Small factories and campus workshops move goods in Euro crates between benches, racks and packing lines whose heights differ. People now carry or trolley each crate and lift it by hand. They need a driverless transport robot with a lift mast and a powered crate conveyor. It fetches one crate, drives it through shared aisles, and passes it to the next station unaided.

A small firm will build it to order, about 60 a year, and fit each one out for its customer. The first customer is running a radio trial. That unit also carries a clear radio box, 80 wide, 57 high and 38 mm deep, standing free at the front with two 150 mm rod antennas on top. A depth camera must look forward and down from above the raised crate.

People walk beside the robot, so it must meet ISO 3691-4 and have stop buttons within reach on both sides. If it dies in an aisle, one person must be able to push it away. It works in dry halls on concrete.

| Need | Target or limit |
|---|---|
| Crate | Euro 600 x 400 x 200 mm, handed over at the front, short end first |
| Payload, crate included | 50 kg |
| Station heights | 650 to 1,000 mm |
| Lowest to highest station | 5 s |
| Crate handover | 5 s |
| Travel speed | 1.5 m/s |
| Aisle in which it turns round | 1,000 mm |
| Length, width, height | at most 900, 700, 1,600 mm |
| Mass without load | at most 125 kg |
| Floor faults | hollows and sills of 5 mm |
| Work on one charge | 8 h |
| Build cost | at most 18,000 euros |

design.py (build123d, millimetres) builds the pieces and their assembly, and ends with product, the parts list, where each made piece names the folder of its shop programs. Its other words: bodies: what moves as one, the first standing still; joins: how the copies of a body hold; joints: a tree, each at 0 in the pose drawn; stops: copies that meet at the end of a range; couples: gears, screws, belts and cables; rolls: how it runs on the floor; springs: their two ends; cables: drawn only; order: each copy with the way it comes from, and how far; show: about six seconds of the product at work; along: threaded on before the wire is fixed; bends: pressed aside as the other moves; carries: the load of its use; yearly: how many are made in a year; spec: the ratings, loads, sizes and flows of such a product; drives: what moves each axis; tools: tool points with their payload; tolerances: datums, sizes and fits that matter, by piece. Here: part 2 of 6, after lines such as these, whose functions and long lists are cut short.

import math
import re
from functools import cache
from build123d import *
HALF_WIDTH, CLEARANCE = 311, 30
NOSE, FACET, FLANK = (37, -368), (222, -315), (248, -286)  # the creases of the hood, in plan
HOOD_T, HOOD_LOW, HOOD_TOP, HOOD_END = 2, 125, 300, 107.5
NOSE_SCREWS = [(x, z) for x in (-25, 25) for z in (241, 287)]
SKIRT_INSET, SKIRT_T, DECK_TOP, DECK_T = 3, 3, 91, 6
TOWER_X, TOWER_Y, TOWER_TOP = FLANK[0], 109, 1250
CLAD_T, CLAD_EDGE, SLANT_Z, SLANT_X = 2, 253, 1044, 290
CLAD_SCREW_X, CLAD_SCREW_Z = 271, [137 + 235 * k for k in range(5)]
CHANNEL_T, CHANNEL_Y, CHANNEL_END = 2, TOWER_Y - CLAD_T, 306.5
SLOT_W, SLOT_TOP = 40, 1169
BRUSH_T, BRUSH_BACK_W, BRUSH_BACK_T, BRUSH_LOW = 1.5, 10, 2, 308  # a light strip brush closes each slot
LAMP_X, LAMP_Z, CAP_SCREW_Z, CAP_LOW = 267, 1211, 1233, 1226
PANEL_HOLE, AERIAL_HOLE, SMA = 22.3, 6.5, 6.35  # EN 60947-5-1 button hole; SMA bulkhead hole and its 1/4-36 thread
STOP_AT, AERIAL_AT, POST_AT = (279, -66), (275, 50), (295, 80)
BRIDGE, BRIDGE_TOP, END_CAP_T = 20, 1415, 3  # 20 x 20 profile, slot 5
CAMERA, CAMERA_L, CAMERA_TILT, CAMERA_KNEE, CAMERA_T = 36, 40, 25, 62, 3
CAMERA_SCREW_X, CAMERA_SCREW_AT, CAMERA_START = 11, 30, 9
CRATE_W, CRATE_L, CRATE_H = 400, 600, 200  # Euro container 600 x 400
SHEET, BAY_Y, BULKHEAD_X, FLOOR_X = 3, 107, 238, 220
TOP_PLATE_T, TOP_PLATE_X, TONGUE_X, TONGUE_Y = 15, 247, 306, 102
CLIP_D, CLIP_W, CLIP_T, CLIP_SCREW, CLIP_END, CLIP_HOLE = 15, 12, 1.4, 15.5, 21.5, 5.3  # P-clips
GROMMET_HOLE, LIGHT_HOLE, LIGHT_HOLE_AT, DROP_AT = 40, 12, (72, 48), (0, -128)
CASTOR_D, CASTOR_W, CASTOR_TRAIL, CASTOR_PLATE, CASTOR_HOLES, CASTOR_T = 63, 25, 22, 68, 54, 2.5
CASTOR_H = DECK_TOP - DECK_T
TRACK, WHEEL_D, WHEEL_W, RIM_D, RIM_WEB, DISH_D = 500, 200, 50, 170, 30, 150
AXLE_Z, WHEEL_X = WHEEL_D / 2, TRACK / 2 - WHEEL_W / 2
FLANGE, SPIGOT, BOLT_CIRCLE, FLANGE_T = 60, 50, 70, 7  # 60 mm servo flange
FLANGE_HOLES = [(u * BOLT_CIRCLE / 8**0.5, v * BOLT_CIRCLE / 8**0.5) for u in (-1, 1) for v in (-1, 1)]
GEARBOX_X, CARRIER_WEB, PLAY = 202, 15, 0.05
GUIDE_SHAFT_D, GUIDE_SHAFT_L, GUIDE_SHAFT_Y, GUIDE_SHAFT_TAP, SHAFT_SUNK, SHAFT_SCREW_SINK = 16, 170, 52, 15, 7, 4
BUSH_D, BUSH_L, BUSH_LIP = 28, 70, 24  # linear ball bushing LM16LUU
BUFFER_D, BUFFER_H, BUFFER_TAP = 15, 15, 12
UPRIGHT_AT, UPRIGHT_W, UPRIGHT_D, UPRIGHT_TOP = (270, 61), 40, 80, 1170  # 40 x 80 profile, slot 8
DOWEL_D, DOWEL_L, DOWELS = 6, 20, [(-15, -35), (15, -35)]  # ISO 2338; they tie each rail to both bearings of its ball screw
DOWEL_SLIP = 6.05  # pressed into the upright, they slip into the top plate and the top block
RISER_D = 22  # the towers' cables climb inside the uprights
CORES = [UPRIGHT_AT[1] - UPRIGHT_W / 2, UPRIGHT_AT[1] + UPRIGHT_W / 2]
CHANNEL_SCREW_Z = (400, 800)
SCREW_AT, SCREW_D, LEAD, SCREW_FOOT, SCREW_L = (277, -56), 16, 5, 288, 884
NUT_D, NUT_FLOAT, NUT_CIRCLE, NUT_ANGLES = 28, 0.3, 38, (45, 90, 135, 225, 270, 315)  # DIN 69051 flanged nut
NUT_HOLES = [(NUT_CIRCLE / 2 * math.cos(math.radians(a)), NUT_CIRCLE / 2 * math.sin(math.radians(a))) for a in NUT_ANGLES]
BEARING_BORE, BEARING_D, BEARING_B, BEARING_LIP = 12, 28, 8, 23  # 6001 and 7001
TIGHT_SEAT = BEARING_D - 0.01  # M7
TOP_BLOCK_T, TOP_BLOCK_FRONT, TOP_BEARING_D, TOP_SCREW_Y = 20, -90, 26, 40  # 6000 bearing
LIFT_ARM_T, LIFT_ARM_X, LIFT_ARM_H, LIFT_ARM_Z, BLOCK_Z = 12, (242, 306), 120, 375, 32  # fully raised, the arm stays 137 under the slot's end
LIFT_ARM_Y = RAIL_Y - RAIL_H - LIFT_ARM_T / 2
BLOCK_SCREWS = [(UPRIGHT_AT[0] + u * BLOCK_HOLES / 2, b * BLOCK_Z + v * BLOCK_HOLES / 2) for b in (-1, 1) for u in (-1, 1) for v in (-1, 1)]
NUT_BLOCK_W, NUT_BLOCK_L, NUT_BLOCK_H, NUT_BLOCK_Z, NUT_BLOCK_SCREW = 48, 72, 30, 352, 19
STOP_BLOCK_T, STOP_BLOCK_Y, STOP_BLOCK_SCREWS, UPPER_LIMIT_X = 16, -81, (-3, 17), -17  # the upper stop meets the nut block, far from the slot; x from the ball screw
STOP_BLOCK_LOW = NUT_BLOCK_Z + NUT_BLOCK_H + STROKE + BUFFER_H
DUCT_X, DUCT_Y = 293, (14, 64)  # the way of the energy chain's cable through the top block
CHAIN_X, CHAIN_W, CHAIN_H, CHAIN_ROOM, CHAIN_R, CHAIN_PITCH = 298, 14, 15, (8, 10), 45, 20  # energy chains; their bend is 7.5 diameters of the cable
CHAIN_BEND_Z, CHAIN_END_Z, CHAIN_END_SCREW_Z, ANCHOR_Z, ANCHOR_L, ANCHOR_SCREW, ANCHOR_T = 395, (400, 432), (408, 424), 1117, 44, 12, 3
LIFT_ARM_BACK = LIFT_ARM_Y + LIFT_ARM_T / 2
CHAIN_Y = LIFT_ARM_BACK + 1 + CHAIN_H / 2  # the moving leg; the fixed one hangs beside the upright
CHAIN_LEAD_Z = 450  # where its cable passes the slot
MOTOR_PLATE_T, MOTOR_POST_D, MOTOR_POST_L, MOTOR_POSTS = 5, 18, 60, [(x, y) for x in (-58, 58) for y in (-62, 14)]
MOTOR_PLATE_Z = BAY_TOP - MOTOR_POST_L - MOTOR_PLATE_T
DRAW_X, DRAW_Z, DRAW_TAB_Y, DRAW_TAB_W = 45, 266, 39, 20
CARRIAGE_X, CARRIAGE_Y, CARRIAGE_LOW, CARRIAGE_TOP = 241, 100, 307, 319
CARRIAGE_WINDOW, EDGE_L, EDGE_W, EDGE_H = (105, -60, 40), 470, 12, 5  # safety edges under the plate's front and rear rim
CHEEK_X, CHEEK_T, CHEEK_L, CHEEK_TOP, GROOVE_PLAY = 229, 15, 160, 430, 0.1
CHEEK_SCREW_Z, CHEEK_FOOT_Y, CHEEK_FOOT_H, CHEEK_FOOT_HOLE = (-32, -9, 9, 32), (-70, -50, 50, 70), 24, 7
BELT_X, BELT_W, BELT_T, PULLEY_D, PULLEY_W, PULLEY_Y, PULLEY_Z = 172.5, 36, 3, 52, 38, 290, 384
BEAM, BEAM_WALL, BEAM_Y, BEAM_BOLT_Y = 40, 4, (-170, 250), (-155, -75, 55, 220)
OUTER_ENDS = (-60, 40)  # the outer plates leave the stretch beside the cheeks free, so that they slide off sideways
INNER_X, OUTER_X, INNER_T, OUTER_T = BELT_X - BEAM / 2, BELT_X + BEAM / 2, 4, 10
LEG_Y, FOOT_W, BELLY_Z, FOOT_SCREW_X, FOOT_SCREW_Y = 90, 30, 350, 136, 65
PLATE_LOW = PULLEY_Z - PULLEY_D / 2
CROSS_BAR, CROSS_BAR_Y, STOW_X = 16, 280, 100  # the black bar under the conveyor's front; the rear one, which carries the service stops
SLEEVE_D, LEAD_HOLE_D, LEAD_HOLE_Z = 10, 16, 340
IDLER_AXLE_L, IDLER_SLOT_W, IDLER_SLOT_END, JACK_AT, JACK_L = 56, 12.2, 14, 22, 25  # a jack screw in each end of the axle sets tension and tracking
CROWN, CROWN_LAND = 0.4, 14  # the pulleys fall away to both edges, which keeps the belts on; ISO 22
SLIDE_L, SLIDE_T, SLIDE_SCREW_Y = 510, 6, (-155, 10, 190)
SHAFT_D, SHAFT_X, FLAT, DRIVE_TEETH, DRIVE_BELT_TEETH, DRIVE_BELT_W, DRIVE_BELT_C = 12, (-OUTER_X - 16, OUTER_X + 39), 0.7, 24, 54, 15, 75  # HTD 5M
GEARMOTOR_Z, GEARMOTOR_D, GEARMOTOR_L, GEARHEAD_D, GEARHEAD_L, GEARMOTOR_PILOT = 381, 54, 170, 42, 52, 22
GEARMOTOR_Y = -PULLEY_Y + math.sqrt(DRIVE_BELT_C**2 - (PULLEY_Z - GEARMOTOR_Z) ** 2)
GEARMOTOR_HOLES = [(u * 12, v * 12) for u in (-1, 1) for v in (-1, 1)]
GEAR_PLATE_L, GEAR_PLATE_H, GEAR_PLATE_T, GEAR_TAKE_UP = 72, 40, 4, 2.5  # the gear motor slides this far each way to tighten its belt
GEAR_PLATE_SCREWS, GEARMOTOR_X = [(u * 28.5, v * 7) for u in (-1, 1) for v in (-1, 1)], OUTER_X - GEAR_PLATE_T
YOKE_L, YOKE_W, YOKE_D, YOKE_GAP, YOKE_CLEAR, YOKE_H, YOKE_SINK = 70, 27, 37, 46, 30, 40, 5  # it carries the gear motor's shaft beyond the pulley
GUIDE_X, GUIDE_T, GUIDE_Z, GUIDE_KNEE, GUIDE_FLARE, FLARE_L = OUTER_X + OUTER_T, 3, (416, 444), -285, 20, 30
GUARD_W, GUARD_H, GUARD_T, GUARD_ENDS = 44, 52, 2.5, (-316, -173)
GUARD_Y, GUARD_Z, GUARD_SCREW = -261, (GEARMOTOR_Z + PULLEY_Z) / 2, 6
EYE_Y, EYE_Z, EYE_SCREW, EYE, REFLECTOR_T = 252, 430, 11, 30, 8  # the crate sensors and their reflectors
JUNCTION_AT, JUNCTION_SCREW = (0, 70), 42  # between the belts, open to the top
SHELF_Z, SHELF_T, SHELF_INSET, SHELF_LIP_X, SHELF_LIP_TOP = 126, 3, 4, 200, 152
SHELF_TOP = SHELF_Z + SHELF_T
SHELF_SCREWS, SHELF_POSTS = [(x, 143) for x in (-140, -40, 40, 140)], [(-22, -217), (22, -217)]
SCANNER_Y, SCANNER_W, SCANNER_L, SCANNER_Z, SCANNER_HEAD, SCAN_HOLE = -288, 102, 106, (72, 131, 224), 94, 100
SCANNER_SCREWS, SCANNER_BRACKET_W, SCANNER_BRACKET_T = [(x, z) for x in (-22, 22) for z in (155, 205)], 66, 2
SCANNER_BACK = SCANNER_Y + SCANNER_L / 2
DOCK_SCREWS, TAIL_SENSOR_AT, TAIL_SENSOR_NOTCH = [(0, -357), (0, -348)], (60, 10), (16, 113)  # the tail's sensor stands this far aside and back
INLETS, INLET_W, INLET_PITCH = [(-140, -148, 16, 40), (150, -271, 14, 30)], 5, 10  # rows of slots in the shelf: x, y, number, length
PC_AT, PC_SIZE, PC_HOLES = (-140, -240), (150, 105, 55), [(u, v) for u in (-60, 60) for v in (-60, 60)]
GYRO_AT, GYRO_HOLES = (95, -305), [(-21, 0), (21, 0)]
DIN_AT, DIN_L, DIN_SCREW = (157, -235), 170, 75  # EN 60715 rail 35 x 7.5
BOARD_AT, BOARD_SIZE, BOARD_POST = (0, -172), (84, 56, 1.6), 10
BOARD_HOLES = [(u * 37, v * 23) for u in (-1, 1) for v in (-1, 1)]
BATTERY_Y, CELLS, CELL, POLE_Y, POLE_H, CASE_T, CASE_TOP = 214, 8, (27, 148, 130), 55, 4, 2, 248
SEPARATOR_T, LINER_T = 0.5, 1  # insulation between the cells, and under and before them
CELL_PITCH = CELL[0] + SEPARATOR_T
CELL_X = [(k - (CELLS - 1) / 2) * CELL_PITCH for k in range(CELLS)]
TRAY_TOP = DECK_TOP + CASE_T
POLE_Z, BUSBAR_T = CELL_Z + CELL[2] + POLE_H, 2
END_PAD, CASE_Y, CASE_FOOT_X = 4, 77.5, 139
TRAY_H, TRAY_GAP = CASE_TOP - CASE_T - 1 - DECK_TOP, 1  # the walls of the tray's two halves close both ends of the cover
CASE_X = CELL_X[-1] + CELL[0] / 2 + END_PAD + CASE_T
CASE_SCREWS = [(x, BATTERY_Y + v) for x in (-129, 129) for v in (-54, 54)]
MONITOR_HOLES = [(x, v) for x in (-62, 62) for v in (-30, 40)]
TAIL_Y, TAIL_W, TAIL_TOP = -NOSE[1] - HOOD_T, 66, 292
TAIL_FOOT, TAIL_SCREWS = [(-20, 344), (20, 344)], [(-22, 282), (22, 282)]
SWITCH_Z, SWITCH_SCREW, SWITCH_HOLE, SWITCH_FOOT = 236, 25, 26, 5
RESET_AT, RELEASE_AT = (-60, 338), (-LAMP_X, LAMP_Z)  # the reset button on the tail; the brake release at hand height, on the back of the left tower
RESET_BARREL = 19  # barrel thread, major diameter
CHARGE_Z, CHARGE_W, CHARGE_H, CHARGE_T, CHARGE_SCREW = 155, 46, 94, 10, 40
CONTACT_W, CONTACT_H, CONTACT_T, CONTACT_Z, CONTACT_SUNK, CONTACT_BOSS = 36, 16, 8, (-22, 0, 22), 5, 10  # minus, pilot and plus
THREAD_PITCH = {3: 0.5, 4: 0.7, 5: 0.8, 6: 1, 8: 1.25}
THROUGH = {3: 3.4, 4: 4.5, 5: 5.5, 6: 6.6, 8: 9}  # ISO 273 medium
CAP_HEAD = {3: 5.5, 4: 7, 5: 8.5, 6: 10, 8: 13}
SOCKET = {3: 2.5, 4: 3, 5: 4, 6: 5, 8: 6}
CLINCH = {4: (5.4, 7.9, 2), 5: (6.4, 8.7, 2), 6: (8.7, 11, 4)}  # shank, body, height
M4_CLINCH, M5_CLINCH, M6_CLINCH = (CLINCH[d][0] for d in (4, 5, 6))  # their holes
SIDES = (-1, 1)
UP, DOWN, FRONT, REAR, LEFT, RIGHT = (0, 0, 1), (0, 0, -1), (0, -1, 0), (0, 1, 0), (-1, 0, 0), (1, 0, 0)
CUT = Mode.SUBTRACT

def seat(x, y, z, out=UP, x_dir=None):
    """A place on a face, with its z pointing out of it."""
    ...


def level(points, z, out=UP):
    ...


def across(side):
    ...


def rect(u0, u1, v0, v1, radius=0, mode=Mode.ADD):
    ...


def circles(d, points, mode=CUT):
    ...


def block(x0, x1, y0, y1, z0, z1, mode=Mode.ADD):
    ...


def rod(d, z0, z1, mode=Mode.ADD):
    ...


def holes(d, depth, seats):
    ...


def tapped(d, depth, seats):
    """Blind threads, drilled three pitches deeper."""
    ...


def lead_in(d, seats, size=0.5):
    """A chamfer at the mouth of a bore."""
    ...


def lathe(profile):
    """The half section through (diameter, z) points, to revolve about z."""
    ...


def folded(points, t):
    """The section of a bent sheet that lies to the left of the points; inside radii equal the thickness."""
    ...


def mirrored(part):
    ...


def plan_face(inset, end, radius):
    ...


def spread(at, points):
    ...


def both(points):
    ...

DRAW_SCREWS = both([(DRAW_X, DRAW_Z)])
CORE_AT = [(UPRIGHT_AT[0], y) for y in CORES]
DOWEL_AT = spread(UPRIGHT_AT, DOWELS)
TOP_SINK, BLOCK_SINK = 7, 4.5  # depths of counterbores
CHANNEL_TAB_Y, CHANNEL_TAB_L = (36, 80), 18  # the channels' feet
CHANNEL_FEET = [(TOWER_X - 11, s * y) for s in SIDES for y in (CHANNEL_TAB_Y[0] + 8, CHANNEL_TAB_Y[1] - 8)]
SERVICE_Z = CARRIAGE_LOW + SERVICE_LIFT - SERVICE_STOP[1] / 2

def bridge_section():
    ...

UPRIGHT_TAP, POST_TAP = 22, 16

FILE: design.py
@cache
def make_motor_plate():
    """Hangs on its four posts; the draw screws pull on its two tabs."""
    (x, front), root = MOTOR_POSTS[-2], DRAW_TAB_Y - 2 * MOTOR_PLATE_T - 4
    half = [(FLANGE / 2 + 1, FLANGE / 2 + 3), (FLANGE / 2 + 1, root), (x + 10, root), (x + 10, front - 10), (x - 10, front - 10), (FLANGE / 2 - 4, -FLANGE / 2 - 8)]
    with BuildPart() as plate:
        with BuildSketch() as outline:
            Polygon(*half[::-1], *[(-u, v) for u, v in half], align=None)
            fillet(outline.vertices().filter_by(lambda v: v.Y < 0 or abs(v.X) > x), 6)
            circles(SPIGOT + 0.4, [(0, 0)])
            circles(5, FLANGE_HOLES)
            circles(THROUGH[6], MOTOR_POSTS)
        extrude(amount=MOTOR_PLATE_T)
        with BuildSketch(*[Plane.YZ.offset(s * DRAW_X) for s in SIDES]):
            add(folded([(root, 0), (DRAW_TAB_Y, 0), (DRAW_TAB_Y, DRAW_Z + DRAW_TAB_W / 2 - MOTOR_PLATE_Z)], MOTOR_PLATE_T))
        extrude(amount=DRAW_TAB_W / 2, both=True)
        holes(6, MOTOR_PLATE_T, [seat(u, DRAW_TAB_Y, z - MOTOR_PLATE_Z, REAR) for u, z in DRAW_SCREWS])
    return plate.part


@cache
def make_lift_arm():
    """Built flat: x as on the right side of the robot, y up, z toward the nose."""
    with BuildPart() as arm:
        with BuildSketch():
            rect(*LIFT_ARM_X, -LIFT_ARM_H / 2, LIFT_ARM_H / 2)
            circles(THROUGH[4], BLOCK_SCREWS)
            circles(5, [(SCREW_AT[0] + s * NUT_BLOCK_SCREW, 0) for s in SIDES])
            circles(THROUGH[4], [(CHAIN_X, s * (z - LIFT_ARM_Z)) for s in SIDES for z in CHAIN_END_SCREW_Z])  # the upper two hold the energy chain
        extrude(amount=LIFT_ARM_T / 2, both=True)
        chamfer(arm.edges().filter_by(Axis.Z), 1)
        holes(8, BLOCK_SINK, [seat(x, y, LIFT_ARM_T / 2) for x, y in BLOCK_SCREWS])
        tapped(6, 14, [seat(LIFT_ARM_X[0], y, 0, LEFT) for y in CHEEK_SCREW_Z])
    return arm.part


LIFT_ARM_FACE = LIFT_ARM_Y - LIFT_ARM_T / 2
NUT_BLOCK_BACK = LIFT_ARM_FACE - SCREW_AT[1]


@cache
def make_nut_block():
    """Its bore is wide: the nut finds its own place on the screw, and is tightened there."""
    with BuildPart() as nut_block:
        with BuildSketch():
            rect(-NUT_BLOCK_W / 2, NUT_BLOCK_W / 2, NUT_BLOCK_BACK - NUT_BLOCK_L, NUT_BLOCK_BACK)
            circles(NUT_D + 2 * NUT_FLOAT, [(0, 0)])
        extrude(amount=NUT_BLOCK_H)
        lead_in(NUT_D + 2 * NUT_FLOAT, [seat(0, 0, 0, DOWN)])
        tapped(5, 12, [seat(x, y, 0, DOWN) for x, y in NUT_HOLES])
        screw_seats = [seat(s * NUT_BLOCK_SCREW, NUT_BLOCK_BACK, LIFT_ARM_Z - NUT_BLOCK_Z, REAR) for s in SIDES]
        holes(THROUGH[5], NUT_BLOCK_L, screw_seats)
        holes(THROUGH[6], NUT_BLOCK_L / 2, screw_seats)  # stepped, and drilled from both ends
    return nut_block.part


STOP_BLOCK_H, LIMIT_TAP = UPRIGHT_TOP - STOP_BLOCK_LOW, 28
STOP_BLOCK_FRONT = STOP_BLOCK_Y - SCREW_AT[1]


@cache
def make_stop_block():
    """Hangs under the top block, with the upper buffer in its middle; on the left it also holds the upper end sensor, whose lead rises in the groove."""
    with BuildPart() as stop:
        block(-NUT_BLOCK_W / 2, NUT_BLOCK_W / 2, -STOP_BLOCK_T / 2, STOP_BLOCK_T / 2, 0, STOP_BLOCK_H)
        tapped(4, BUFFER_TAP, [seat(0, 0, 0, DOWN)])
        tapped(5, 14, [seat(x, 0, STOP_BLOCK_H) for x in STOP_BLOCK_SCREWS])
        holes(7, LIMIT_TAP + 6, [seat(UPPER_LIMIT_X, 0, 0, DOWN)])
        with BuildSketch(Plane.XZ.offset(-STOP_BLOCK_T / 2)):  # on the left it faces the nose, away from the ball screw
            rect(UPPER_LIMIT_X - 4, UPPER_LIMIT_X + 4, LIMIT_TAP + 2, STOP_BLOCK_H + 8, 3)
        extrude(amount=STOP_BLOCK_T / 2 + 4, mode=CUT)
        holes(8, LIMIT_TAP, [seat(UPPER_LIMIT_X, 0, 0, DOWN)])
    return stop.part


@cache
def make_right_top_block():
    """Built about the ball screw."""
    def local(points):
        return spread((-SCREW_AT[0], -SCREW_AT[1]), points)

    (x0, y0), (x1, y1), (duct, duct0), (_, duct1) = local([(TOWER_X + CHANNEL_T, TOP_BLOCK_FRONT), (TONGUE_X, UPRIGHT_AT[1] + UPRIGHT_D / 2), (DUCT_X, DUCT_Y[0]), (0, DUCT_Y[1])])
    with BuildPart() as top:
        with BuildSketch():
            rect(x0, x1, y0, y1, 3)
            rect(duct, x1 + 10, duct0, duct1, 6.5, CUT)
            circles(TOP_BEARING_D - 4, [(0, 0)])
            circles(THROUGH[8], local(CORE_AT))
            circles(THROUGH[5], local([POST_AT]) + [(x, STOP_BLOCK_FRONT) for x in STOP_BLOCK_SCREWS])
            circles(DOWEL_SLIP, local(DOWEL_AT))
            circles(RISER_D, local([UPRIGHT_AT]))
        extrude(amount=TOP_BLOCK_T)
        holes(TOP_BEARING_D, 12, [seat(0, 0, 0, DOWN)])  # the floating bearing slides in here
        lead_in(TOP_BEARING_D, [seat(0, 0, 0, DOWN)])
        tapped(4, 9, [seat(x0, s * TOP_SCREW_Y - SCREW_AT[1], TOP_BLOCK_T / 2, LEFT) for s in SIDES])
    return top.part


@cache
def make_left_top_block():
    with BuildPart() as top:
        add(mirrored(make_right_top_block()))
        holes(THROUGH[8], TOP_BLOCK_T, [seat(-UPPER_LIMIT_X, STOP_BLOCK_FRONT, TOP_BLOCK_T)])  # the upper end sensor's lead
    return top.part


# ================================================================ towers and bridge
CHANNEL_SCREWS = [(s * TOP_SCREW_Y, UPRIGHT_TOP + TOP_BLOCK_T / 2) for s in SIDES] + [(CORES[1], z) for z in CHANNEL_SCREW_Z]


@cache
def make_right_channel():
    """Stands on the top plate, with a foot under each half of its web."""
    low, root, (near, far) = HOOD_TOP + 1, HOOD_TOP + 3 * CHANNEL_T, CHANNEL_TAB_Y
    with BuildPart() as channel:
        with BuildSketch(Plane.XY.offset(low)):
            add(folded([(CHANNEL_END, CHANNEL_Y), (TOWER_X, CHANNEL_Y), (TOWER_X, -CHANNEL_Y), (CHANNEL_END, -CHANNEL_Y)], CHANNEL_T))
        extrude(amount=TOWER_TOP - low)
        with BuildSketch(Plane.YZ.offset(TOWER_X)):
            rect(-SLOT_W / 2, SLOT_W / 2, 0, SLOT_TOP, 5)
            for s in SIDES:  # relief for the feet's bends
                rect(s * (near - CHANNEL_T), s * (far + CHANNEL_T), 0, root)
            circles(THROUGH[4], CHANNEL_SCREWS, Mode.ADD)
            circles(THROUGH[8], [(CORES[0], SERVICE_Z)], Mode.ADD)
        extrude(amount=CHANNEL_T, mode=CUT)
        with BuildSketch(*[Plane.XZ.offset(s * (near + far) / 2) for s in SIDES]):
            add(folded([(TOWER_X - CHANNEL_TAB_L, HOOD_TOP), (TOWER_X + CHANNEL_T, HOOD_TOP), (TOWER_X + CHANNEL_T, root)], CHANNEL_T))
        extrude(amount=(far - near) / 2, both=True)
        holes(THROUGH[4], CHANNEL_T, level(CHANNEL_FEET, HOOD_TOP, DOWN))
        holes(M4_CLINCH, CHANNEL_T, [seat(CLAD_SCREW_X, s * CHANNEL_Y, z, (0, s, 0)) for s in SIDES for z in CLAD_SCREW_Z[1:]])
        holes(THROUGH[4], CHANNEL_T, [seat(LAMP_X, s * CHANNEL_Y, CAP_SCREW_Z, (0, s, 0)) for s in SIDES])
        holes(PANEL_HOLE, CHANNEL_T, [seat(LAMP_X, -CHANNEL_Y, LAMP_Z, FRONT)])
    return channel.part


@cache
def make_left_channel():
    with BuildPart() as channel:
        add(mirrored(make_right_channel()))
        holes(RESET_BARREL + 0.2, CHANNEL_T, [seat(RELEASE_AT[0], CHANNEL_Y, RELEASE_AT[1], REAR)])
    return channel.part


@cache
def make_cladding():
    with BuildPart() as cladding:
        with BuildSketch(Plane.XY.offset(CLEARANCE)):
            add(folded([(CLAD_EDGE, -TOWER_Y), (HALF_WIDTH, -TOWER_Y), (HALF_WIDTH, TOWER_Y), (CLAD_EDGE, TOWER_Y)], CLAD_T))
        extrude(amount=TOWER_TOP - CLEARANCE)
        with BuildSketch(Plane.XZ):
            Polygon((CLAD_EDGE, SLANT_Z), (SLANT_X, TOWER_TOP), (CLAD_EDGE, TOWER_TOP), align=None)
            circles(THROUGH[4], [(CLAD_SCREW_X, z) for z in CLAD_SCREW_Z], Mode.ADD)
        extrude(amount=TOWER_Y, both=True, mode=CUT)
    return cladding.part


@cache
def make_right_cap():
    y, x0 = CHANNEL_Y - CHANNEL_T, TOWER_X + 2 * CHANNEL_T
    with BuildPart() as cap:
        with BuildSketch(Plane.YZ.offset(x0)):
            add(folded([(y, CAP_LOW), (y, TOWER_TOP), (-y, TOWER_TOP), (-y, CAP_LOW)], CHANNEL_T))
        extrude(amount=HALF_WIDTH - CLAD_T - 0.5 - x0)
        with BuildSketch(Plane.XY.offset(TOWER_TOP)):
            circles(PANEL_HOLE, [STOP_AT], Mode.ADD)
            circles(AERIAL_HOLE, [AERIAL_AT], Mode.ADD)
            with Locations(POST_AT):
                RectangleRounded(BRIDGE + 1.5, BRIDGE + 1.5, 1.5)
        extrude(amount=-CHANNEL_T, mode=CUT)
        holes(M4_CLINCH, CHANNEL_T, [seat(LAMP_X, s * y, CAP_SCREW_Z, (0, s, 0)) for s in SIDES])
    return cap.part


@cache
def make_left_cap():
    return mirrored(make_right_cap())


POST_LOW = UPRIGHT_TOP + TOP_BLOCK_T
POST_L = BRIDGE_TOP - BRIDGE - POST_LOW
BAR_L = 2 * POST_AT[0] + BRIDGE


@cache
def make_bridge_post():
    with BuildPart() as post:
        extrude(bridge_section(), amount=POST_L)
        holes(5, POST_TAP, [seat(0, 0, 0, DOWN), seat(0, 0, POST_L)])
    return post.part


@cache
def make_bridge_bar():
    with BuildPart() as bar:
        extrude(bridge_section(), amount=BAR_L / 2, both=True)
        holes(THROUGH[5], BRIDGE, [seat(BRIDGE / 2, 0, s * POST_AT[0], RIGHT) for s in SIDES])
    return bar.part


CAMERA_PLACE = Pos(0, CAMERA_KNEE, BRIDGE_TOP) * Rot(CAMERA_TILT, 0, 0)  # its -y is the line of sight


@cache
def make_camera_bracket():
    reach = CAMERA_START + CAMERA_L
    tip = (CAMERA_PLACE * Pos(0, -reach, 0)).position
    with BuildPart() as bracket:
        with BuildSketch(Plane.YZ):
            add(folded([(tip.Y, tip.Z), (CAMERA_KNEE, BRIDGE_TOP), (POST_AT[1] + BRIDGE / 2, BRIDGE_TOP)], CAMERA_T))
        extrude(amount=CAMERA / 2 + 2, both=True)
        holes(THROUGH[4], CAMERA_T, [seat(s * CAMERA_SCREW_X, POST_AT[1], BRIDGE_TOP, DOWN) for s in SIDES])
        holes(THROUGH[4], CAMERA_T, [CAMERA_PLACE * seat(s * CAMERA_SCREW_X, -CAMERA_SCREW_AT, 0, DOWN) for s in SIDES])
    return bracket.part


# ================================================================ carriage and conveyor
CHEEK_FEET = both([(CHEEK_X + 6, LIFT_ARM_Y + y) for y in CHEEK_FOOT_Y])
CONVEYOR_FEET = both([(FOOT_SCREW_X, s * FOOT_SCREW_Y) for s in SIDES])
JUNCTION_SCREWS = spread(JUNCTION_AT, both([(JUNCTION_SCREW, 0)]))


@cache
def make_carriage_plate():
    with BuildPart() as plate:
        with BuildSketch():
            RectangleRounded(2 * CARRIAGE_X, 2 * CARRIAGE_Y, 4)
            rect(-CARRIAGE_WINDOW[0], *CARRIAGE_WINDOW, 15, CUT)
            circles(6, CHEEK_FEET + CONVEYOR_FEET)
            circles(4, JUNCTION_SCREWS)
        extrude(amount=CARRIAGE_TOP - CARRIAGE_LOW)
    return plate.part


@cache
def make_cheek():
    """Stands on z = 0 with its inner face at x = 0; the groove takes the lift arm, and the wide holes in its feet take up the span between the arms."""
    high, groove, flank = CHEEK_TOP - CARRIAGE_TOP, LIFT_ARM_X[0] - CHEEK_X, LIFT_ARM_T / 2 + GROOVE_PLAY
    half = [(CHEEK_L / 2, 0), (CHEEK_L / 2, CHEEK_FOOT_H), (CHEEK_L / 4, CHEEK_FOOT_H), (22, high)]
    with BuildPart() as cheek:
        with BuildSketch(Plane.YZ) as side:
            Polygon(*half, *[(-u, v) for u, v in half[::-1]], align=None)
            fillet(side.vertices().filter_by(lambda v: v.Y > 1), 4)
            circles(THROUGH[6], [(0, LIFT_ARM_Z - CARRIAGE_TOP + z) for z in CHEEK_SCREW_Z])
        extrude(amount=CHEEK_T)
        block(groove, CHEEK_T, -flank, flank, 0, high, CUT)
        chamfer(cheek.edges().filter_by(Axis.Z).group_by(Axis.X)[-1].filter_by(lambda e: abs(e.center().Y) < 2 * flank), 0.5)
        holes(CHEEK_FOOT_HOLE, CHEEK_FOOT_H, [seat(6, y, CHEEK_FOOT_H) for y in CHEEK_FOOT_Y])
    return cheek.part


BEAM_BOLTS = [(y, PULLEY_Z) for y in BEAM_BOLT_Y]
CROSS_BARS, CROSS_BAR_L = [(s * CROSS_BAR_Y, PLATE_LOW + CROSS_BAR / 2) for s in SIDES], 2 * (INNER_X - INNER_T)


def idler_slot(z):
    """Open to the rear; the jack screw bears on its flat end."""
    rect(PULLEY_Y - IDLER_SLOT_END, PULLEY_Y + PULLEY_D, z - IDLER_SLOT_W / 2, z + IDLER_SLOT_W / 2, 4, CUT)


@cache
def make_right_inner_plate():
    face, bend = INNER_X - INNER_T, CARRIAGE_TOP + 10
    with BuildPart() as plate:
        with BuildSketch(Plane.YZ.offset(face)):
            with Locations((0, PULLEY_Z)):
                SlotCenterToCenter(2 * PULLEY_Y, PULLEY_D)
            Polygon((-270, PULLEY_Z), (-270, PLATE_LOW), (-255, BELLY_Z), (-LEG_Y - 15, BELLY_Z), (-LEG_Y, bend), (LEG_Y, bend), (LEG_Y + 20, PLATE_LOW), (LEG_Y + 20, PULLEY_Z), align=None)
            circles(THROUGH[6], BEAM_BOLTS)
            circles(SHAFT_D + 2, [(-PULLEY_Y, PULLEY_Z)])
            circles(LEAD_HOLE_D, [(CHAIN_Y, LEAD_HOLE_Z)])
            with Locations((GEARMOTOR_Y, GEARMOTOR_Z)):  # the gear motor passes here with its plate
                RectangleRounded(GEAR_PLATE_L + 4, GEARHEAD_D + 2, 8, mode=CUT)
            idler_slot(PULLEY_Z)
        extrude(amount=INNER_T)
        with BuildSketch(Plane.XZ):
            add(folded([(INNER_X - FOOT_W, CARRIAGE_TOP), (INNER_X, CARRIAGE_TOP), (INNER_X, bend)], INNER_T))
        extrude(amount=LEG_Y, both=True)
        holes(THROUGH[6], INNER_T, [seat(x, y, CARRIAGE_TOP, DOWN) for x, y in CONVEYOR_FEET if x > 0])
        with Locations(*[seat(INNER_X, y, z, RIGHT) for y, z in CROSS_BARS]):
            CounterSinkHole(THROUGH[4] / 2, 1.12 * 4 + GEAR_SINK, INNER_T, counter_sink_angle=90)
    return plate.part


@cache
def make_left_inner_plate():
    return mirrored(make_right_inner_plate())


@cache
def make_cross_bar():
    """Ties the inner plates together at each end, and carries a safety edge."""
    with BuildPart() as bar:
        Box(CROSS_BAR_L, CROSS_BAR, CROSS_BAR)
        tapped(4, 12, [seat(s * CROSS_BAR_L / 2, 0, 0, across(s)) for s in SIDES])
        holes(8, CROSS_BAR, [seat(s * STOW_X, CROSS_BAR / 2, 0, REAR) for s in SIDES])
    return bar.part


def outer_outline(pulley, end):
    """Round at its pulley, square at its other end, with the holes of its two bolts."""
    with BuildSketch() as outline:
        circles(PULLEY_D, [(pulley, 0)], Mode.ADD)
        rect(pulley, end, -PULLEY_D / 2, PULLEY_D / 2)
        circles(THROUGH[6], [(y, 0) for y in BEAM_BOLT_Y if y * pulley > 0])
    return outline.sketch


@cache
def make_idler_plate():
    """The rear part of an outer side, built like the front one."""
    with BuildPart() as plate:
        with BuildSketch():
            add(outer_outline(PULLEY_Y, OUTER_ENDS[1]))
            idler_slot(0)
        extrude(amount=OUTER_T)
    return plate.part


@cache
def make_left_outer_plate():
    """Built flat about the pulleys' centre line: x along the conveyor, z = 0 its inner face. For a belt change the beam's nuts come off
    and its bolts are pushed back inward; the guide lifts out, this slides off its bearing and the idler plate off its axle."""
    with BuildPart() as plate:
        with BuildSketch():
            add(outer_outline(-PULLEY_Y, OUTER_ENDS[0]))
            circles(BEARING_LIP, [(-PULLEY_Y, 0)])
        extrude(amount=OUTER_T)
        holes(BEARING_D, BEARING_B, [seat(-PULLEY_Y, 0, 0, DOWN)])  # H7
        lead_in(BEARING_D, [seat(-PULLEY_Y, 0, 0, DOWN)])
    return plate.part


@cache
def make_right_outer_plate():
    motor = (GEARMOTOR_Y, GEARMOTOR_Z - PULLEY_Z)
    with BuildPart() as plate:
        add(make_left_outer_plate())
        with BuildSketch():
            circles(SHAFT_D + 2 * GEAR_TAKE_UP + 1, [motor], Mode.ADD)
            with Locations(*spread(motor, GEAR_PLATE_SCREWS)):
                SlotCenterToCenter(2 * GEAR_TAKE_UP, THROUGH[5])
            circles(4, [(GUARD_Y, GUARD_Z - PULLEY_Z + s * GUARD_SCREW) for s in SIDES], Mode.ADD)
        extrude(amount=OUTER_T, mode=CUT)
    return plate.part


@cache
def make_gear_motor_plate():
    """The gear motor's face lies on z = 0; four screws clamp it and the bearing yoke to the outer plate, and stay in reach beside the pulley."""
    with BuildPart() as plate:
        with BuildSketch():
            RectangleRounded(GEAR_PLATE_L, GEAR_PLATE_H, 6)
            circles(GEARMOTOR_PILOT + 0.3, [(0, 0)])
            circles(5, GEAR_PLATE_SCREWS)
        extrude(amount=GEAR_PLATE_T)
        with Locations(*level(GEARMOTOR_HOLES, GEAR_PLATE_T)):
            CounterSinkHole(THROUGH[4] / 2, 1.12 * 4 + GEAR_SINK, counter_sink_angle=90)
    return plate.part


@cache
def make_bearing_yoke():
    """Stands on z = 0 astride the gear motor's pulley, one leg between the belt's strands; its bearing takes 70% of the belt's pull."""
    with BuildPart() as yoke:
        with BuildSketch() as outline:
            RectangleRounded(YOKE_L, YOKE_W, 3)
            Circle(YOKE_D / 2)
            fillet(outline.vertices().filter_by(lambda v: abs(v.X) < YOKE_D / 2), 10)
            circles(BEARING_LIP, [(0, 0)])
            circles(THROUGH[5], GEAR_PLATE_SCREWS)
        extrude(amount=YOKE_H)
        block(-YOKE_GAP / 2, YOKE_GAP / 2, -YOKE_D, YOKE_D, 0, YOKE_CLEAR, CUT)
        holes(TIGHT_SEAT, BEARING_B, [seat(0, 0, YOKE_CLEAR, DOWN)])
        lead_in(TIGHT_SEAT, [seat(0, 0, YOKE_CLEAR, DOWN)])
        holes(9, YOKE_SINK, level(GEAR_PLATE_SCREWS, YOKE_H))
    return yoke.part


@cache
def make_beam():
    with BuildPart() as beam:
        with BuildSketch(Plane.XZ.offset(-BEAM_Y[0])):
            Rectangle(BEAM, BEAM)
            Rectangle(BEAM - 2 * BEAM_WALL, BEAM - 2 * BEAM_WALL, mode=CUT)
        extrude(amount=BEAM_Y[0] - BEAM_Y[1])
        holes(THROUGH[6], BEAM, [seat(BEAM / 2, y, 0, RIGHT) for y in BEAM_BOLT_Y])
        holes(SLEEVE_D + 0.2, BEAM_WALL, [seat(BEAM / 2, y, 0, RIGHT) for y in BEAM_BOLT_Y])  # sleeves take the bolts' pull across the hollow
        holes(4, BEAM_WALL, [seat(0, y, BEAM / 2) for y in SLIDE_SCREW_Y])
    return beam.part


SLIDE_SINK, GEAR_SINK = 0.6, 0.2  # the screw heads lie this far under the belt, and under the outer plate


@cache
def make_slide_strip():
    with BuildPart() as strip:
        with BuildSketch():
            RectangleRounded(PULLEY_W, SLIDE_L, 3)
        extrude(amount=SLIDE_T)
        with Locations(*[(0, y, SLIDE_T) for y in SLIDE_SCREW_Y]):
            CounterSinkHole(THROUGH[4] / 2, 1.12 * 4 + SLIDE_SINK, counter_sink_angle=90)
    return strip.part


PULLEY_RIM = [(PULLEY_D, CROWN_LAND / 2), (PULLEY_D - 2 * CROWN, PULLEY_W / 2 - 0.5), (PULLEY_D - 2 * CROWN - 1, PULLEY_W / 2)]  # from the crown to one face


@cache
def make_drive_pulley():
    """Its collar, at +z, bears on the inner ring of the shaft's bearing."""
    w = PULLEY_W / 2
    with BuildPart() as pulley:
        revolve(lathe([(SHAFT_D + 1, -w), *[(d, -z) for d, z in PULLEY_RIM[::-1]], *PULLEY_RIM, (16, w), (16, w + 0.8), (SHAFT_D + 1, w + 0.8), (SHAFT_D + 0.02, w + 0.3), (SHAFT_D + 0.02, 0.5 - w)]), Axis.Z)
        holes(6, PULLEY_D / 2, [seat(PULLEY_D / 2, 0, 0, RIGHT)])
    return pulley.part


@cache
def make_idler_pulley():
    w = PULLEY_W / 2
    half = [(BEARING_LIP, w - BEARING_B), (TIGHT_SEAT, w - BEARING_B), (TIGHT_SEAT, w - 0.5), (TIGHT_SEAT + 1, w), *PULLEY_RIM[::-1]]
    with BuildPart() as pulley:
        revolve(lathe(half + [(d, -z) for d, z in half[::-1]]), Axis.Z)
    return pulley.part


@cache
def make_idler_axle():
    d, w, shoulder = BEARING_BORE - 0.01, IDLER_AXLE_L / 2, PULLEY_W / 2 - BEARING_B
    half = [(16, shoulder), (d, shoulder), (d, w - 0.5), (d - 1, w), (0, w)]
    with BuildPart() as axle:
        revolve(lathe(half + [(u, -z) for u, z in half[::-1]]), Axis.Z)
        holes(4, BEARING_BORE, [seat(0, BEARING_BORE / 2, s * JACK_AT, REAR) for s in SIDES])
    return axle.part


DRIVE_PULLEY_X = GUIDE_X + 1  # where the hubs of the toothed pulleys begin
SHAFT_FLATS = (-BELT_X, BELT_X, DRIVE_PULLEY_X + 4)
FLAT_L = 10


@cache
def make_cross_shaft():
    with BuildPart() as shaft:
        rod(SHAFT_D, *SHAFT_X)
        chamfer(shaft.edges().filter_by(GeomType.CIRCLE), 0.5)
        for z in SHAFT_FLATS:
            block(SHAFT_D / 2 - FLAT, SHAFT_D, -SHAFT_D, SHAFT_D, z - FLAT_L / 2, z + FLAT_L / 2, CUT)
    return shaft.part


def guide():
    """Flared at the front; at the rear it turns in as the crate's stop."""
    flare = math.radians(GUIDE_FLARE)
    points = [(BELT_X, CRATE_L / 2), (GUIDE_X, CRATE_L / 2), (GUIDE_X, GUIDE_KNEE), (GUIDE_X + FLARE_L * math.sin(flare), GUIDE_KNEE - FLARE_L * math.cos(flare))]
    with BuildPart() as rail:
        with BuildSketch(Plane.XY.offset(GUIDE_Z[0])):
            add(folded(points, GUIDE_T))
        extrude(amount=GUIDE_Z[1] - GUIDE_Z[0])
        fillet(rail.edges().filter_by(lambda e: abs(e.length - GUIDE_T) < 0.01 and e.center().Y < GUIDE_KNEE - FLARE_L / 2), 6)  # no sharp corners at the entry
        with BuildSketch(Plane.YZ.offset(GUIDE_X)):
            for y in BEAM_BOLT_Y:
                rect(y - 14, y + 14, PULLEY_Z - 12, EYE_Z, 5)
            circles(THROUGH[6], BEAM_BOLTS)
        extrude(amount=GUIDE_T)
    return rail.part


EYE_SCREWS = [(s * EYE_Y + v * EYE_SCREW, EYE_Z) for s in SIDES for v in SIDES]


@cache
def make_right_guide():
    with BuildPart() as rail:
        add(guide())
        holes(9, GUIDE_T, [seat(GUIDE_X, s * EYE_Y, EYE_Z, LEFT) for s in SIDES])
        with Locations(*[seat(GUIDE_X, y, z, LEFT) for y, z in EYE_SCREWS]):
            CounterSinkHole(THROUGH[3] / 2, 1.12 * 3, GUIDE_T, counter_sink_angle=90)
    return rail.part


@cache
def make_left_guide():
    return mirrored(make_right_guide())


@cache
def make_belt_guard():
    """Open toward z = 0, where it stands on the outer plate."""
    front, rear = (y - GUARD_Y for y in GUARD_ENDS)
    with BuildPart() as guard:
        with BuildSketch():
            rect(front, rear, -GUARD_H / 2, GUARD_H / 2, 9)
        extrude(amount=GUARD_W)
        fillet(guard.edges().group_by(Axis.Z)[-1], 3)
        with BuildSketch():
            rect(front + GUARD_T, rear - GUARD_T, GUARD_T - GUARD_H / 2, GUARD_H / 2 - GUARD_T, 9 - GUARD_T)
        extrude(amount=GUARD_W - GUARD_T, mode=CUT)
        with BuildSketch():
            SlotCenterToCenter(2 * GUARD_SCREW, 10, rotation=90)
        extrude(amount=GUARD_W - GUARD_T)
        holes(THROUGH[4], GUARD_W, [seat(0, s * GUARD_SCREW, GUARD_W) for s in SIDES])
    return guard.part

# ================================================================ carriers of the electrics
PC_SCREWS, GYRO_SCREWS, BOARD_SCREWS = spread(PC_AT, PC_HOLES), spread(GYRO_AT, GYRO_HOLES), spread(BOARD_AT, BOARD_HOLES)
DIN_SCREWS = spread(DIN_AT, [(s * DIN_SCREW, 0) for s in SIDES])


@cache
def make_shelf():
    root = BAY_Y + 8
    with BuildPart() as shelf:
        with BuildSketch():
            add(plan_face(SHELF_INSET, root, 4))
            circles(SCAN_HOLE, [(0, SCANNER_Y)])
            circles(THROUGH[6], SHELF_POSTS)
            circles(M4_CLINCH, PC_SCREWS + GYRO_SCREWS + DIN_SCREWS)
            circles(THROUGH[3], DOCK_SCREWS)
            circles(4.2, BOARD_SCREWS)  # clinch standoffs
            circles(LIGHT_HOLE, [DROP_AT])
            for x, y, number, length in INLETS:  # air comes in from the scanner's slot
                with Locations((x, y)):
                    with GridLocations(INLET_PITCH, 0, number, 1):
                        SlotOverall(length, INLET_W, rotation=90, mode=CUT)
        extrude(amount=SHELF_T)
        with BuildSketch(Plane.YZ):
            add(folded([(-root, 0), (-BAY_Y, 0), (-BAY_Y, SHELF_LIP_TOP - SHELF_Z)], SHELF_T))
        extrude(amount=SHELF_LIP_X, both=True)
        holes(THROUGH[5], SHELF_T, [seat(x, -BAY_Y, z - SHELF_Z, REAR) for x, z in SHELF_SCREWS])
    return shelf.part


@cache
def make_scanner_bracket():
    """Stands behind the scanner, reaches over it and holds the hood's nose."""
    t, nose, over = SCANNER_BRACKET_T, NOSE[1] + HOOD_T, SCANNER_Z[2] + 2
    with BuildPart() as bracket:
        with BuildSketch(Plane.YZ):
            add(folded([(nose, HOOD_TOP - 6), (nose, over), (SCANNER_BACK, over), (SCANNER_BACK, SHELF_TOP), (SCANNER_BACK + 28, SHELF_TOP)], t))
        extrude(amount=SCANNER_BRACKET_W / 2, both=True)
        holes(M4_CLINCH, t, [seat(x, nose, z, FRONT) for x, z in NOSE_SCREWS])
        holes(THROUGH[5], t, [seat(x, SCANNER_BACK, z, FRONT) for x, z in SCANNER_SCREWS])
        holes(THROUGH[6], t, [seat(x, y, SHELF_TOP, DOWN) for x, y in SHELF_POSTS])
    return bracket.part


CASE_FEET = spread((0, -BATTERY_Y), CASE_SCREWS)
LUG_REACH = 11.5
LEAD_HOLES = [(CELL_X[k], LUG_REACH - POLE_Y) for k in (0, -1)]
SENSE_HOLE = ((CELL_X[0] + CELL_X[1]) / 2, POLE_Y)


@cache
def make_battery_tray():
    """The front half; a whole tray would be too deep for the brake."""
    with BuildPart() as tray:
        with BuildSketch(Plane.YZ):
            add(folded([(-CASE_Y, TRAY_H), (-CASE_Y, 0), (-TRAY_GAP / 2, 0)], CASE_T))
        extrude(amount=CASE_X - CASE_T - 0.5, both=True)
        with BuildSketch():
            rect(-CASE_FOOT_X, CASE_FOOT_X, 6 - CASE_Y, -TRAY_GAP / 2, 4)
        extrude(amount=CASE_T)
        holes(THROUGH[5], CASE_T, [seat(x, y, CASE_T) for x, y in CASE_FEET if y < 0])
    return tray.part


@cache
def make_battery_cover():
    high, x = CASE_TOP - TRAY_TOP, CASE_X - CASE_T
    with BuildPart() as cover:
        with BuildSketch(Plane.XZ):
            add(folded([(-CASE_FOOT_X, 0), (-x, 0), (-x, high - CASE_T), (x, high - CASE_T), (x, 0), (CASE_FOOT_X, 0)], CASE_T))
        extrude(amount=CASE_Y, both=True)
        holes(THROUGH[5], CASE_T, [seat(u, v, CASE_T) for u, v in CASE_FEET])
        holes(M4_CLINCH, CASE_T, [seat(u, v, high) for u, v in MONITOR_HOLES])
        holes(12, CASE_T, [seat(u, v, high) for u, v in LEAD_HOLES + [SENSE_HOLE]])
    return cover.part


@cache
def make_cell_liner():
    """Lines the tray's floor and both its walls; the foam pads cover the other faces."""
    y = CASE_Y - CASE_T
    with BuildPart() as liner:
        with BuildSketch(Plane.YZ):
            add(folded([(-y, LINER_T + CELL[2]), (-y, 0), (y, 0), (y, LINER_T + CELL[2])], LINER_T))
        extrude(amount=CASE_X - CASE_T - 0.4, both=True)
    return liner.part


@cache
def make_cell_separator():
    with BuildPart() as separator:
        with BuildSketch():
            RectangleRounded(CELL[2], CELL[1], 3)
        extrude(amount=SEPARATOR_T)
    return separator.part


@cache
def make_busbar():
    with BuildPart() as bar:
        with BuildSketch():
            RectangleRounded(CELL_PITCH + 20, 20, 4)
            circles(THROUGH[6], [(s * CELL_PITCH / 2, 0) for s in SIDES])
        extrude(amount=BUSBAR_T)
    return bar.part


SWITCH_SCREWS = [(0, SWITCH_Z + s * SWITCH_SCREW) for s in SIDES]
SWITCH_SINK = 0.3  # the heads lie this far under the hood


@cache
def make_tail_bracket():
    """Carries the main switch and the charging block, and holds the rear hood."""
    with BuildPart() as bracket:
        with BuildSketch(Plane.YZ):
            add(folded([(TAIL_Y - 32, DECK_TOP), (TAIL_Y, DECK_TOP), (TAIL_Y, TAIL_TOP)], SHEET))
        extrude(amount=TAIL_W / 2, both=True)
        holes(THROUGH[5], SHEET, [seat(x, y, DECK_TOP, DOWN) for x, y in TAIL_FOOT])
        with BuildSketch(Plane.XZ.offset(-TAIL_Y)):
            circles(M4_CLINCH, TAIL_SCREWS, Mode.ADD)
            circles(SWITCH_HOLE, [(0, SWITCH_Z)], Mode.ADD)
            circles(4.3, [(0, CHARGE_Z + s * CHARGE_SCREW) for s in SIDES], Mode.ADD)  # ISO 273 fine
            with Locations((0, CHARGE_Z)):  # well clear of the live screws
                RectangleRounded(CONTACT_W, 2 * CONTACT_Z[-1] + 20, 6)
        extrude(amount=SHEET, mode=CUT)
        with Locations(*[seat(x, TAIL_Y, z, REAR) for x, z in SWITCH_SCREWS]):
            CounterSinkHole(THROUGH[4] / 2, 1.12 * 4 + SWITCH_SINK, SHEET, counter_sink_angle=90)
    return bracket.part


@cache
def make_charge_block():
    with BuildPart() as insulator:
        with BuildSketch():
            RectangleRounded(CHARGE_W, CHARGE_H, 4)
            circles(CONTACT_BOSS + 0.2, [(0, z) for z in CONTACT_Z])
            circles(4, [(0, s * CHARGE_SCREW) for s in SIDES])
        extrude(amount=CHARGE_T)
        with BuildSketch(Plane.XY.offset(CHARGE_T)):
            with Locations(*[(0, z) for z in CONTACT_Z]):
                RectangleRounded(CONTACT_W + 0.3, CONTACT_H + 0.3, 4.15)
        extrude(amount=-CONTACT_SUNK, mode=CUT)
    return insulator.part


CONTACT_NECK = CHARGE_T - CONTACT_SUNK + 0.1


@cache
def make_charge_contact():
    """Its boss passes through the block, so that the lug is clamped on copper and no current or preload goes through the plastic."""
    with BuildPart() as contact:
        with BuildSketch():
            RectangleRounded(CONTACT_W, CONTACT_H, 4)
        extrude(amount=CONTACT_T)
        rod(CONTACT_BOSS, -CONTACT_NECK, 0)
        rod(5, -CONTACT_NECK, CONTACT_T, CUT)
    return contact.part


@cache
def make_light_board():
    with BuildPart() as board:
        with BuildSketch():
            Rectangle(*BOARD_SIZE[:2])
            circles(3.2, BOARD_HOLES)
        extrude(amount=BOARD_SIZE[2])
    return board.part


# ================================================================ bought: fasteners and bearings
@cache
def make_screw(standard, d, length):
    tip = 0.1 * d
    shank = [(0, -length), (d - 2 * tip, -length), (d, tip - length)]
    head, top, key = {
        "ISO4762": ([(d, 0), (CAP_HEAD[d], 0), (CAP_HEAD[d], 0.9 * d), (0.9 * CAP_HEAD[d], d)], d, SOCKET[d]),
        "ISO7380": ([(d, 0), (min(1.9 * d, 10.5), 0), (min(1.9 * d, 10.5), 0.08 * d), (1.5 * d, 0.33 * d), (0.8 * d, 0.55 * d)], 0.55 * d, 0.62 * d),
        "ISO10642": ([(d, -0.62 * d), (2.24 * d, 0)], 0, 0.62 * d),
        "ISO4026": ([(d, 0)], 0, 0.5 * d),
    }[standard]
    with BuildPart() as screw:
        revolve(lathe(shank + head + [(0, top)]), Axis.Z)
        with BuildSketch(Plane.XY.offset(top)):
            RegularPolygon(key / 2, 6, major_radius=False)
        extrude(amount=-0.4 * d, mode=CUT)
    return screw.part


@cache
def make_nut(d, flats, high):
    with BuildPart() as nut:
        with BuildSketch():
            RegularPolygon(flats / 2, 6, major_radius=False)
            circles(d, [(0, 0)])
        extrude(amount=high)
    return nut.part


@cache
def make_ring(bore, outside, high):
    with BuildPart() as ring:
        rod(outside, 0, high)
        rod(bore, 0, high, CUT)
    return ring.part


@cache
def make_clinch_nut(d):
    shank, body, high = CLINCH[d]
    with BuildPart() as nut:
        revolve(lathe([(d, -0.9), (shank, -0.9), (shank, 0), (body, 0), (body, high), (d, high)]), Axis.Z)
    return nut.part


POST_THREAD = 14


@cache
def make_standoff(length):
    with BuildPart() as standoff:
        with BuildSketch():
            RegularPolygon(5, 6, major_radius=False)
        extrude(amount=length)
        holes(6, POST_THREAD, [seat(0, 0, length), seat(0, 0, 0, DOWN)])
    return standoff.part


@cache
def make_tapped_rod(d, length, tap):
    """With an M6 thread in each end."""
    with BuildPart() as shaft:
        rod(d, 0, length)
        chamfer(shaft.edges().filter_by(GeomType.CIRCLE), 0.5)
        holes(6, tap, [seat(0, 0, length), seat(0, 0, 0, DOWN)])
    return shaft.part


@cache
def make_dowel():
    with BuildPart() as dowel:
        rod(DOWEL_D, 0, DOWEL_L)
        chamfer(dowel.edges().filter_by(GeomType.CIRCLE), 0.1 * DOWEL_D)
    return dowel.part


@cache
def make_slot_nut(width, thick, length):
    """The shoulders that bear under the slot's lips lie on z = 0."""
    with BuildPart() as nut:
        with BuildSketch(Plane.YZ):
            Polygon((-width / 2, 0), (-width / 2, -0.63 * thick), (0.37 * thick - width / 2, -thick), (width / 2 - 0.37 * thick, -thick), (width / 2, -0.63 * thick), (width / 2, 0), align=None)
            rect(-0.29 * width, 0.29 * width, 0, 0.2 * thick)
        extrude(amount=length / 2, both=True)
        rod(4, -thick, thick, CUT)
    return nut.part


@cache
def make_circlip(groove, width, lug):
    r = groove / 2
    with BuildPart() as clip:
        with BuildSketch():
            circles(groove + 1.6 * width, [(0, 0.2 * width)], Mode.ADD)
            rect(-1.3 * lug, 1.3 * lug, -r - lug, -0.6 * r)
            Circle(r + lug, mode=Mode.INTERSECT)
            circles(groove, [(0, 0)])
            rect(-0.4 * lug, 0.4 * lug, -r - lug, 0, mode=CUT)
            circles(0.4 * lug, [(s * 0.85 * lug, -r - 0.3 * lug) for s in SIDES])
        extrude(amount=1)
    return clip.part


@cache
def make_key(size, length):
    with BuildPart() as key:
        with BuildSketch():
            SlotOverall(length, size)
        extrude(amount=size)
    return key.part


def keyway(size, length, floor):
    with BuildSketch(Plane(floor)) as slot:
        SlotOverall(length, size)
    return slot.sketch


@cache
def make_inner_ring(bore):
    return make_ring(bore, bore + 5.1, BEARING_B)


@cache
def make_outer_ring(bore, outside):
    shield = [(bore + 5.2, 0.3), (outside - 4.5, 0.3), (outside - 4.5, 0), (outside - 0.6, 0), (outside, 0.3)]
    with BuildPart() as ring:
        revolve(lathe(shield + [(d, BEARING_B - z) for d, z in shield[::-1]]), Axis.Z)
    return ring.part


@cache
def make_bush():
    with BuildPart() as bush:
        rod(BUSH_D, 0, BUSH_L)
        chamfer(bush.edges().filter_by(GeomType.CIRCLE), 0.5)
        rod(GUIDE_SHAFT_D + PLAY, 0, BUSH_L, CUT)
    return bush.part


@cache
def make_end_cap():
    """Its peg is pushed into the profile's core."""
    with BuildPart() as cap:
        with BuildSketch():
            RectangleRounded(BRIDGE, BRIDGE, 1.5)
        extrude(amount=END_CAP_T)
        chamfer(cap.edges().group_by(Axis.Z)[-1], 0.8)
        rod(5 - THREAD_PITCH[5] + 0.1, -6, 0)
    return cap.part


BUFFER_STUD = 10


@cache
def make_buffer():
    with BuildPart() as buffer:
        rod(BUFFER_D, 0, BUFFER_H)
        rod(4, -BUFFER_STUD, 0)
    return buffer.part


@cache
def make_grommet(hole, bore, panel):
    lip = hole + 4 if hole < 20 else hole + 7
    with BuildPart() as grommet:
        revolve(lathe([(bore, 1.5), (lip - 1, 1.5), (lip, 0), (hole, 0), (hole, -panel), (hole + 1.8, -panel), (hole - 1, -panel - 2), (bore, -panel - 2)]), Axis.Z)
    return grommet.part


@cache
def make_cable_clip():
    """Drawn shut; it lies on z = 0, with its bundle along y."""
    middle = [(0, CLIP_D / 2 + CLIP_T)]
    with BuildPart() as clip:
        with BuildSketch(Plane.XZ):
            circles(CLIP_D + 2 * CLIP_T, middle, Mode.ADD)
            rect(0, CLIP_END, 0, 2 * CLIP_T)
            circles(CLIP_D, middle)
        extrude(amount=CLIP_W / 2, both=True)
        holes(CLIP_HOLE, 2 * CLIP_T, [seat(CLIP_SCREW, 0, 2 * CLIP_T)])
    return clip.part


@cache
def make_brush_back():
    """Stuck on the tower's web, along the slot's rear edge."""
    with BuildPart() as back:
        block(-BRUSH_BACK_T / 2, BRUSH_BACK_T / 2, SLOT_W / 2, SLOT_W / 2 + BRUSH_BACK_W, BRUSH_LOW, SLOT_TOP)
    return back.part


@cache
def make_brush():
    with BuildPart() as brush:
        with BuildSketch(Plane.YZ):
            rect(-SLOT_W / 2, SLOT_W / 2, BRUSH_LOW, SLOT_TOP)
            rect(-SLOT_W, LIFT_ARM_BACK + 0.5, LIFT_ARM_Z - LIFT_ARM_H / 2 - 1, LIFT_ARM_Z + LIFT_ARM_H / 2 + 1, mode=CUT)
            circles(8, [(CHAIN_Y, CHAIN_LEAD_Z)])
        extrude(amount=BRUSH_T / 2, both=True)
    return brush.part


# ================================================================ bought: wheels and drives
@cache
def make_tyre():
    with BuildPart() as tyre:
        rod(WHEEL_D, 0, WHEEL_W)
        fillet(tyre.edges().filter_by(GeomType.CIRCLE), 5)
        rod(RIM_D + 0.1, 0, WHEEL_W, CUT)
    return tyre.part


CASTOR_AXLE = seat(0, CASTOR_TRAIL, CASTOR_D / 2 - CASTOR_H, RIGHT)
CASTOR_RACE, CASTOR_CROWN, CASTOR_HUB = 48, -11, 30


@cache
def make_castor_plate():
    with BuildPart() as plate:
        with BuildSketch():
            RectangleRounded(CASTOR_PLATE, CASTOR_PLATE, 6)
            with GridLocations(CASTOR_HOLES, CASTOR_HOLES, 2, 2):
                Circle(THROUGH[6] / 2, mode=CUT)
        extrude(amount=-CASTOR_T)
        rod(CASTOR_RACE - 6, -6.5, -CASTOR_T)  # upper ball race
        rod(10, CASTOR_CROWN - CASTOR_T - 0.1, 0)  # king pin, riveted under the fork
        rod(15, CASTOR_CROWN - CASTOR_T - 2.5, CASTOR_CROWN - CASTOR_T - 0.1)
    return plate.part


@cache
def make_castor_fork():
    with BuildPart() as fork:
        with BuildSketch(Plane.YZ):
            circles(22, [(CASTOR_TRAIL, CASTOR_D / 2 - CASTOR_H)], Mode.ADD)
            rect(-CASTOR_RACE / 2, CASTOR_RACE / 2, CASTOR_CROWN - 8, CASTOR_CROWN)
            make_hull()
        extrude(amount=CASTOR_HUB / 2 + CASTOR_T, both=True)
        block(-CASTOR_HUB / 2, CASTOR_HUB / 2, -CASTOR_D, CASTOR_D, -CASTOR_H, CASTOR_CROWN - CASTOR_T, CUT)
        rod(CASTOR_RACE, CASTOR_CROWN, -6.55)  # lower ball race
        rod(10.1, -20, 0, CUT)
        with Locations(CASTOR_AXLE):
            rod(8, -CASTOR_HUB / 2 - 3, CASTOR_HUB / 2 + 3)
            for s in SIDES:
                rod(13, s * (CASTOR_HUB / 2 + CASTOR_T), s * (CASTOR_HUB / 2 + 6.5))
    return fork.part


@cache
def make_castor_wheel():
    w = CASTOR_W / 2
    with BuildPart() as wheel:
        rod(CASTOR_D, -w, w)
        fillet(wheel.edges().filter_by(GeomType.CIRCLE), 4)
        holes(0.7 * CASTOR_D, 6, [seat(0, 0, w), seat(0, 0, -w, DOWN)])
        rod(18, 0.2 - CASTOR_HUB / 2, CASTOR_HUB / 2 - 0.2)
        rod(8.1, -CASTOR_HUB, CASTOR_HUB, CUT)
    return wheel.part


SHOULDER, GEAR_THREAD = WHEEL_X - GEARBOX_X, 11
AXLE_END, KEY_AT = SHOULDER + RIM_WEB - 0.5, SHOULDER + RIM_WEB / 2
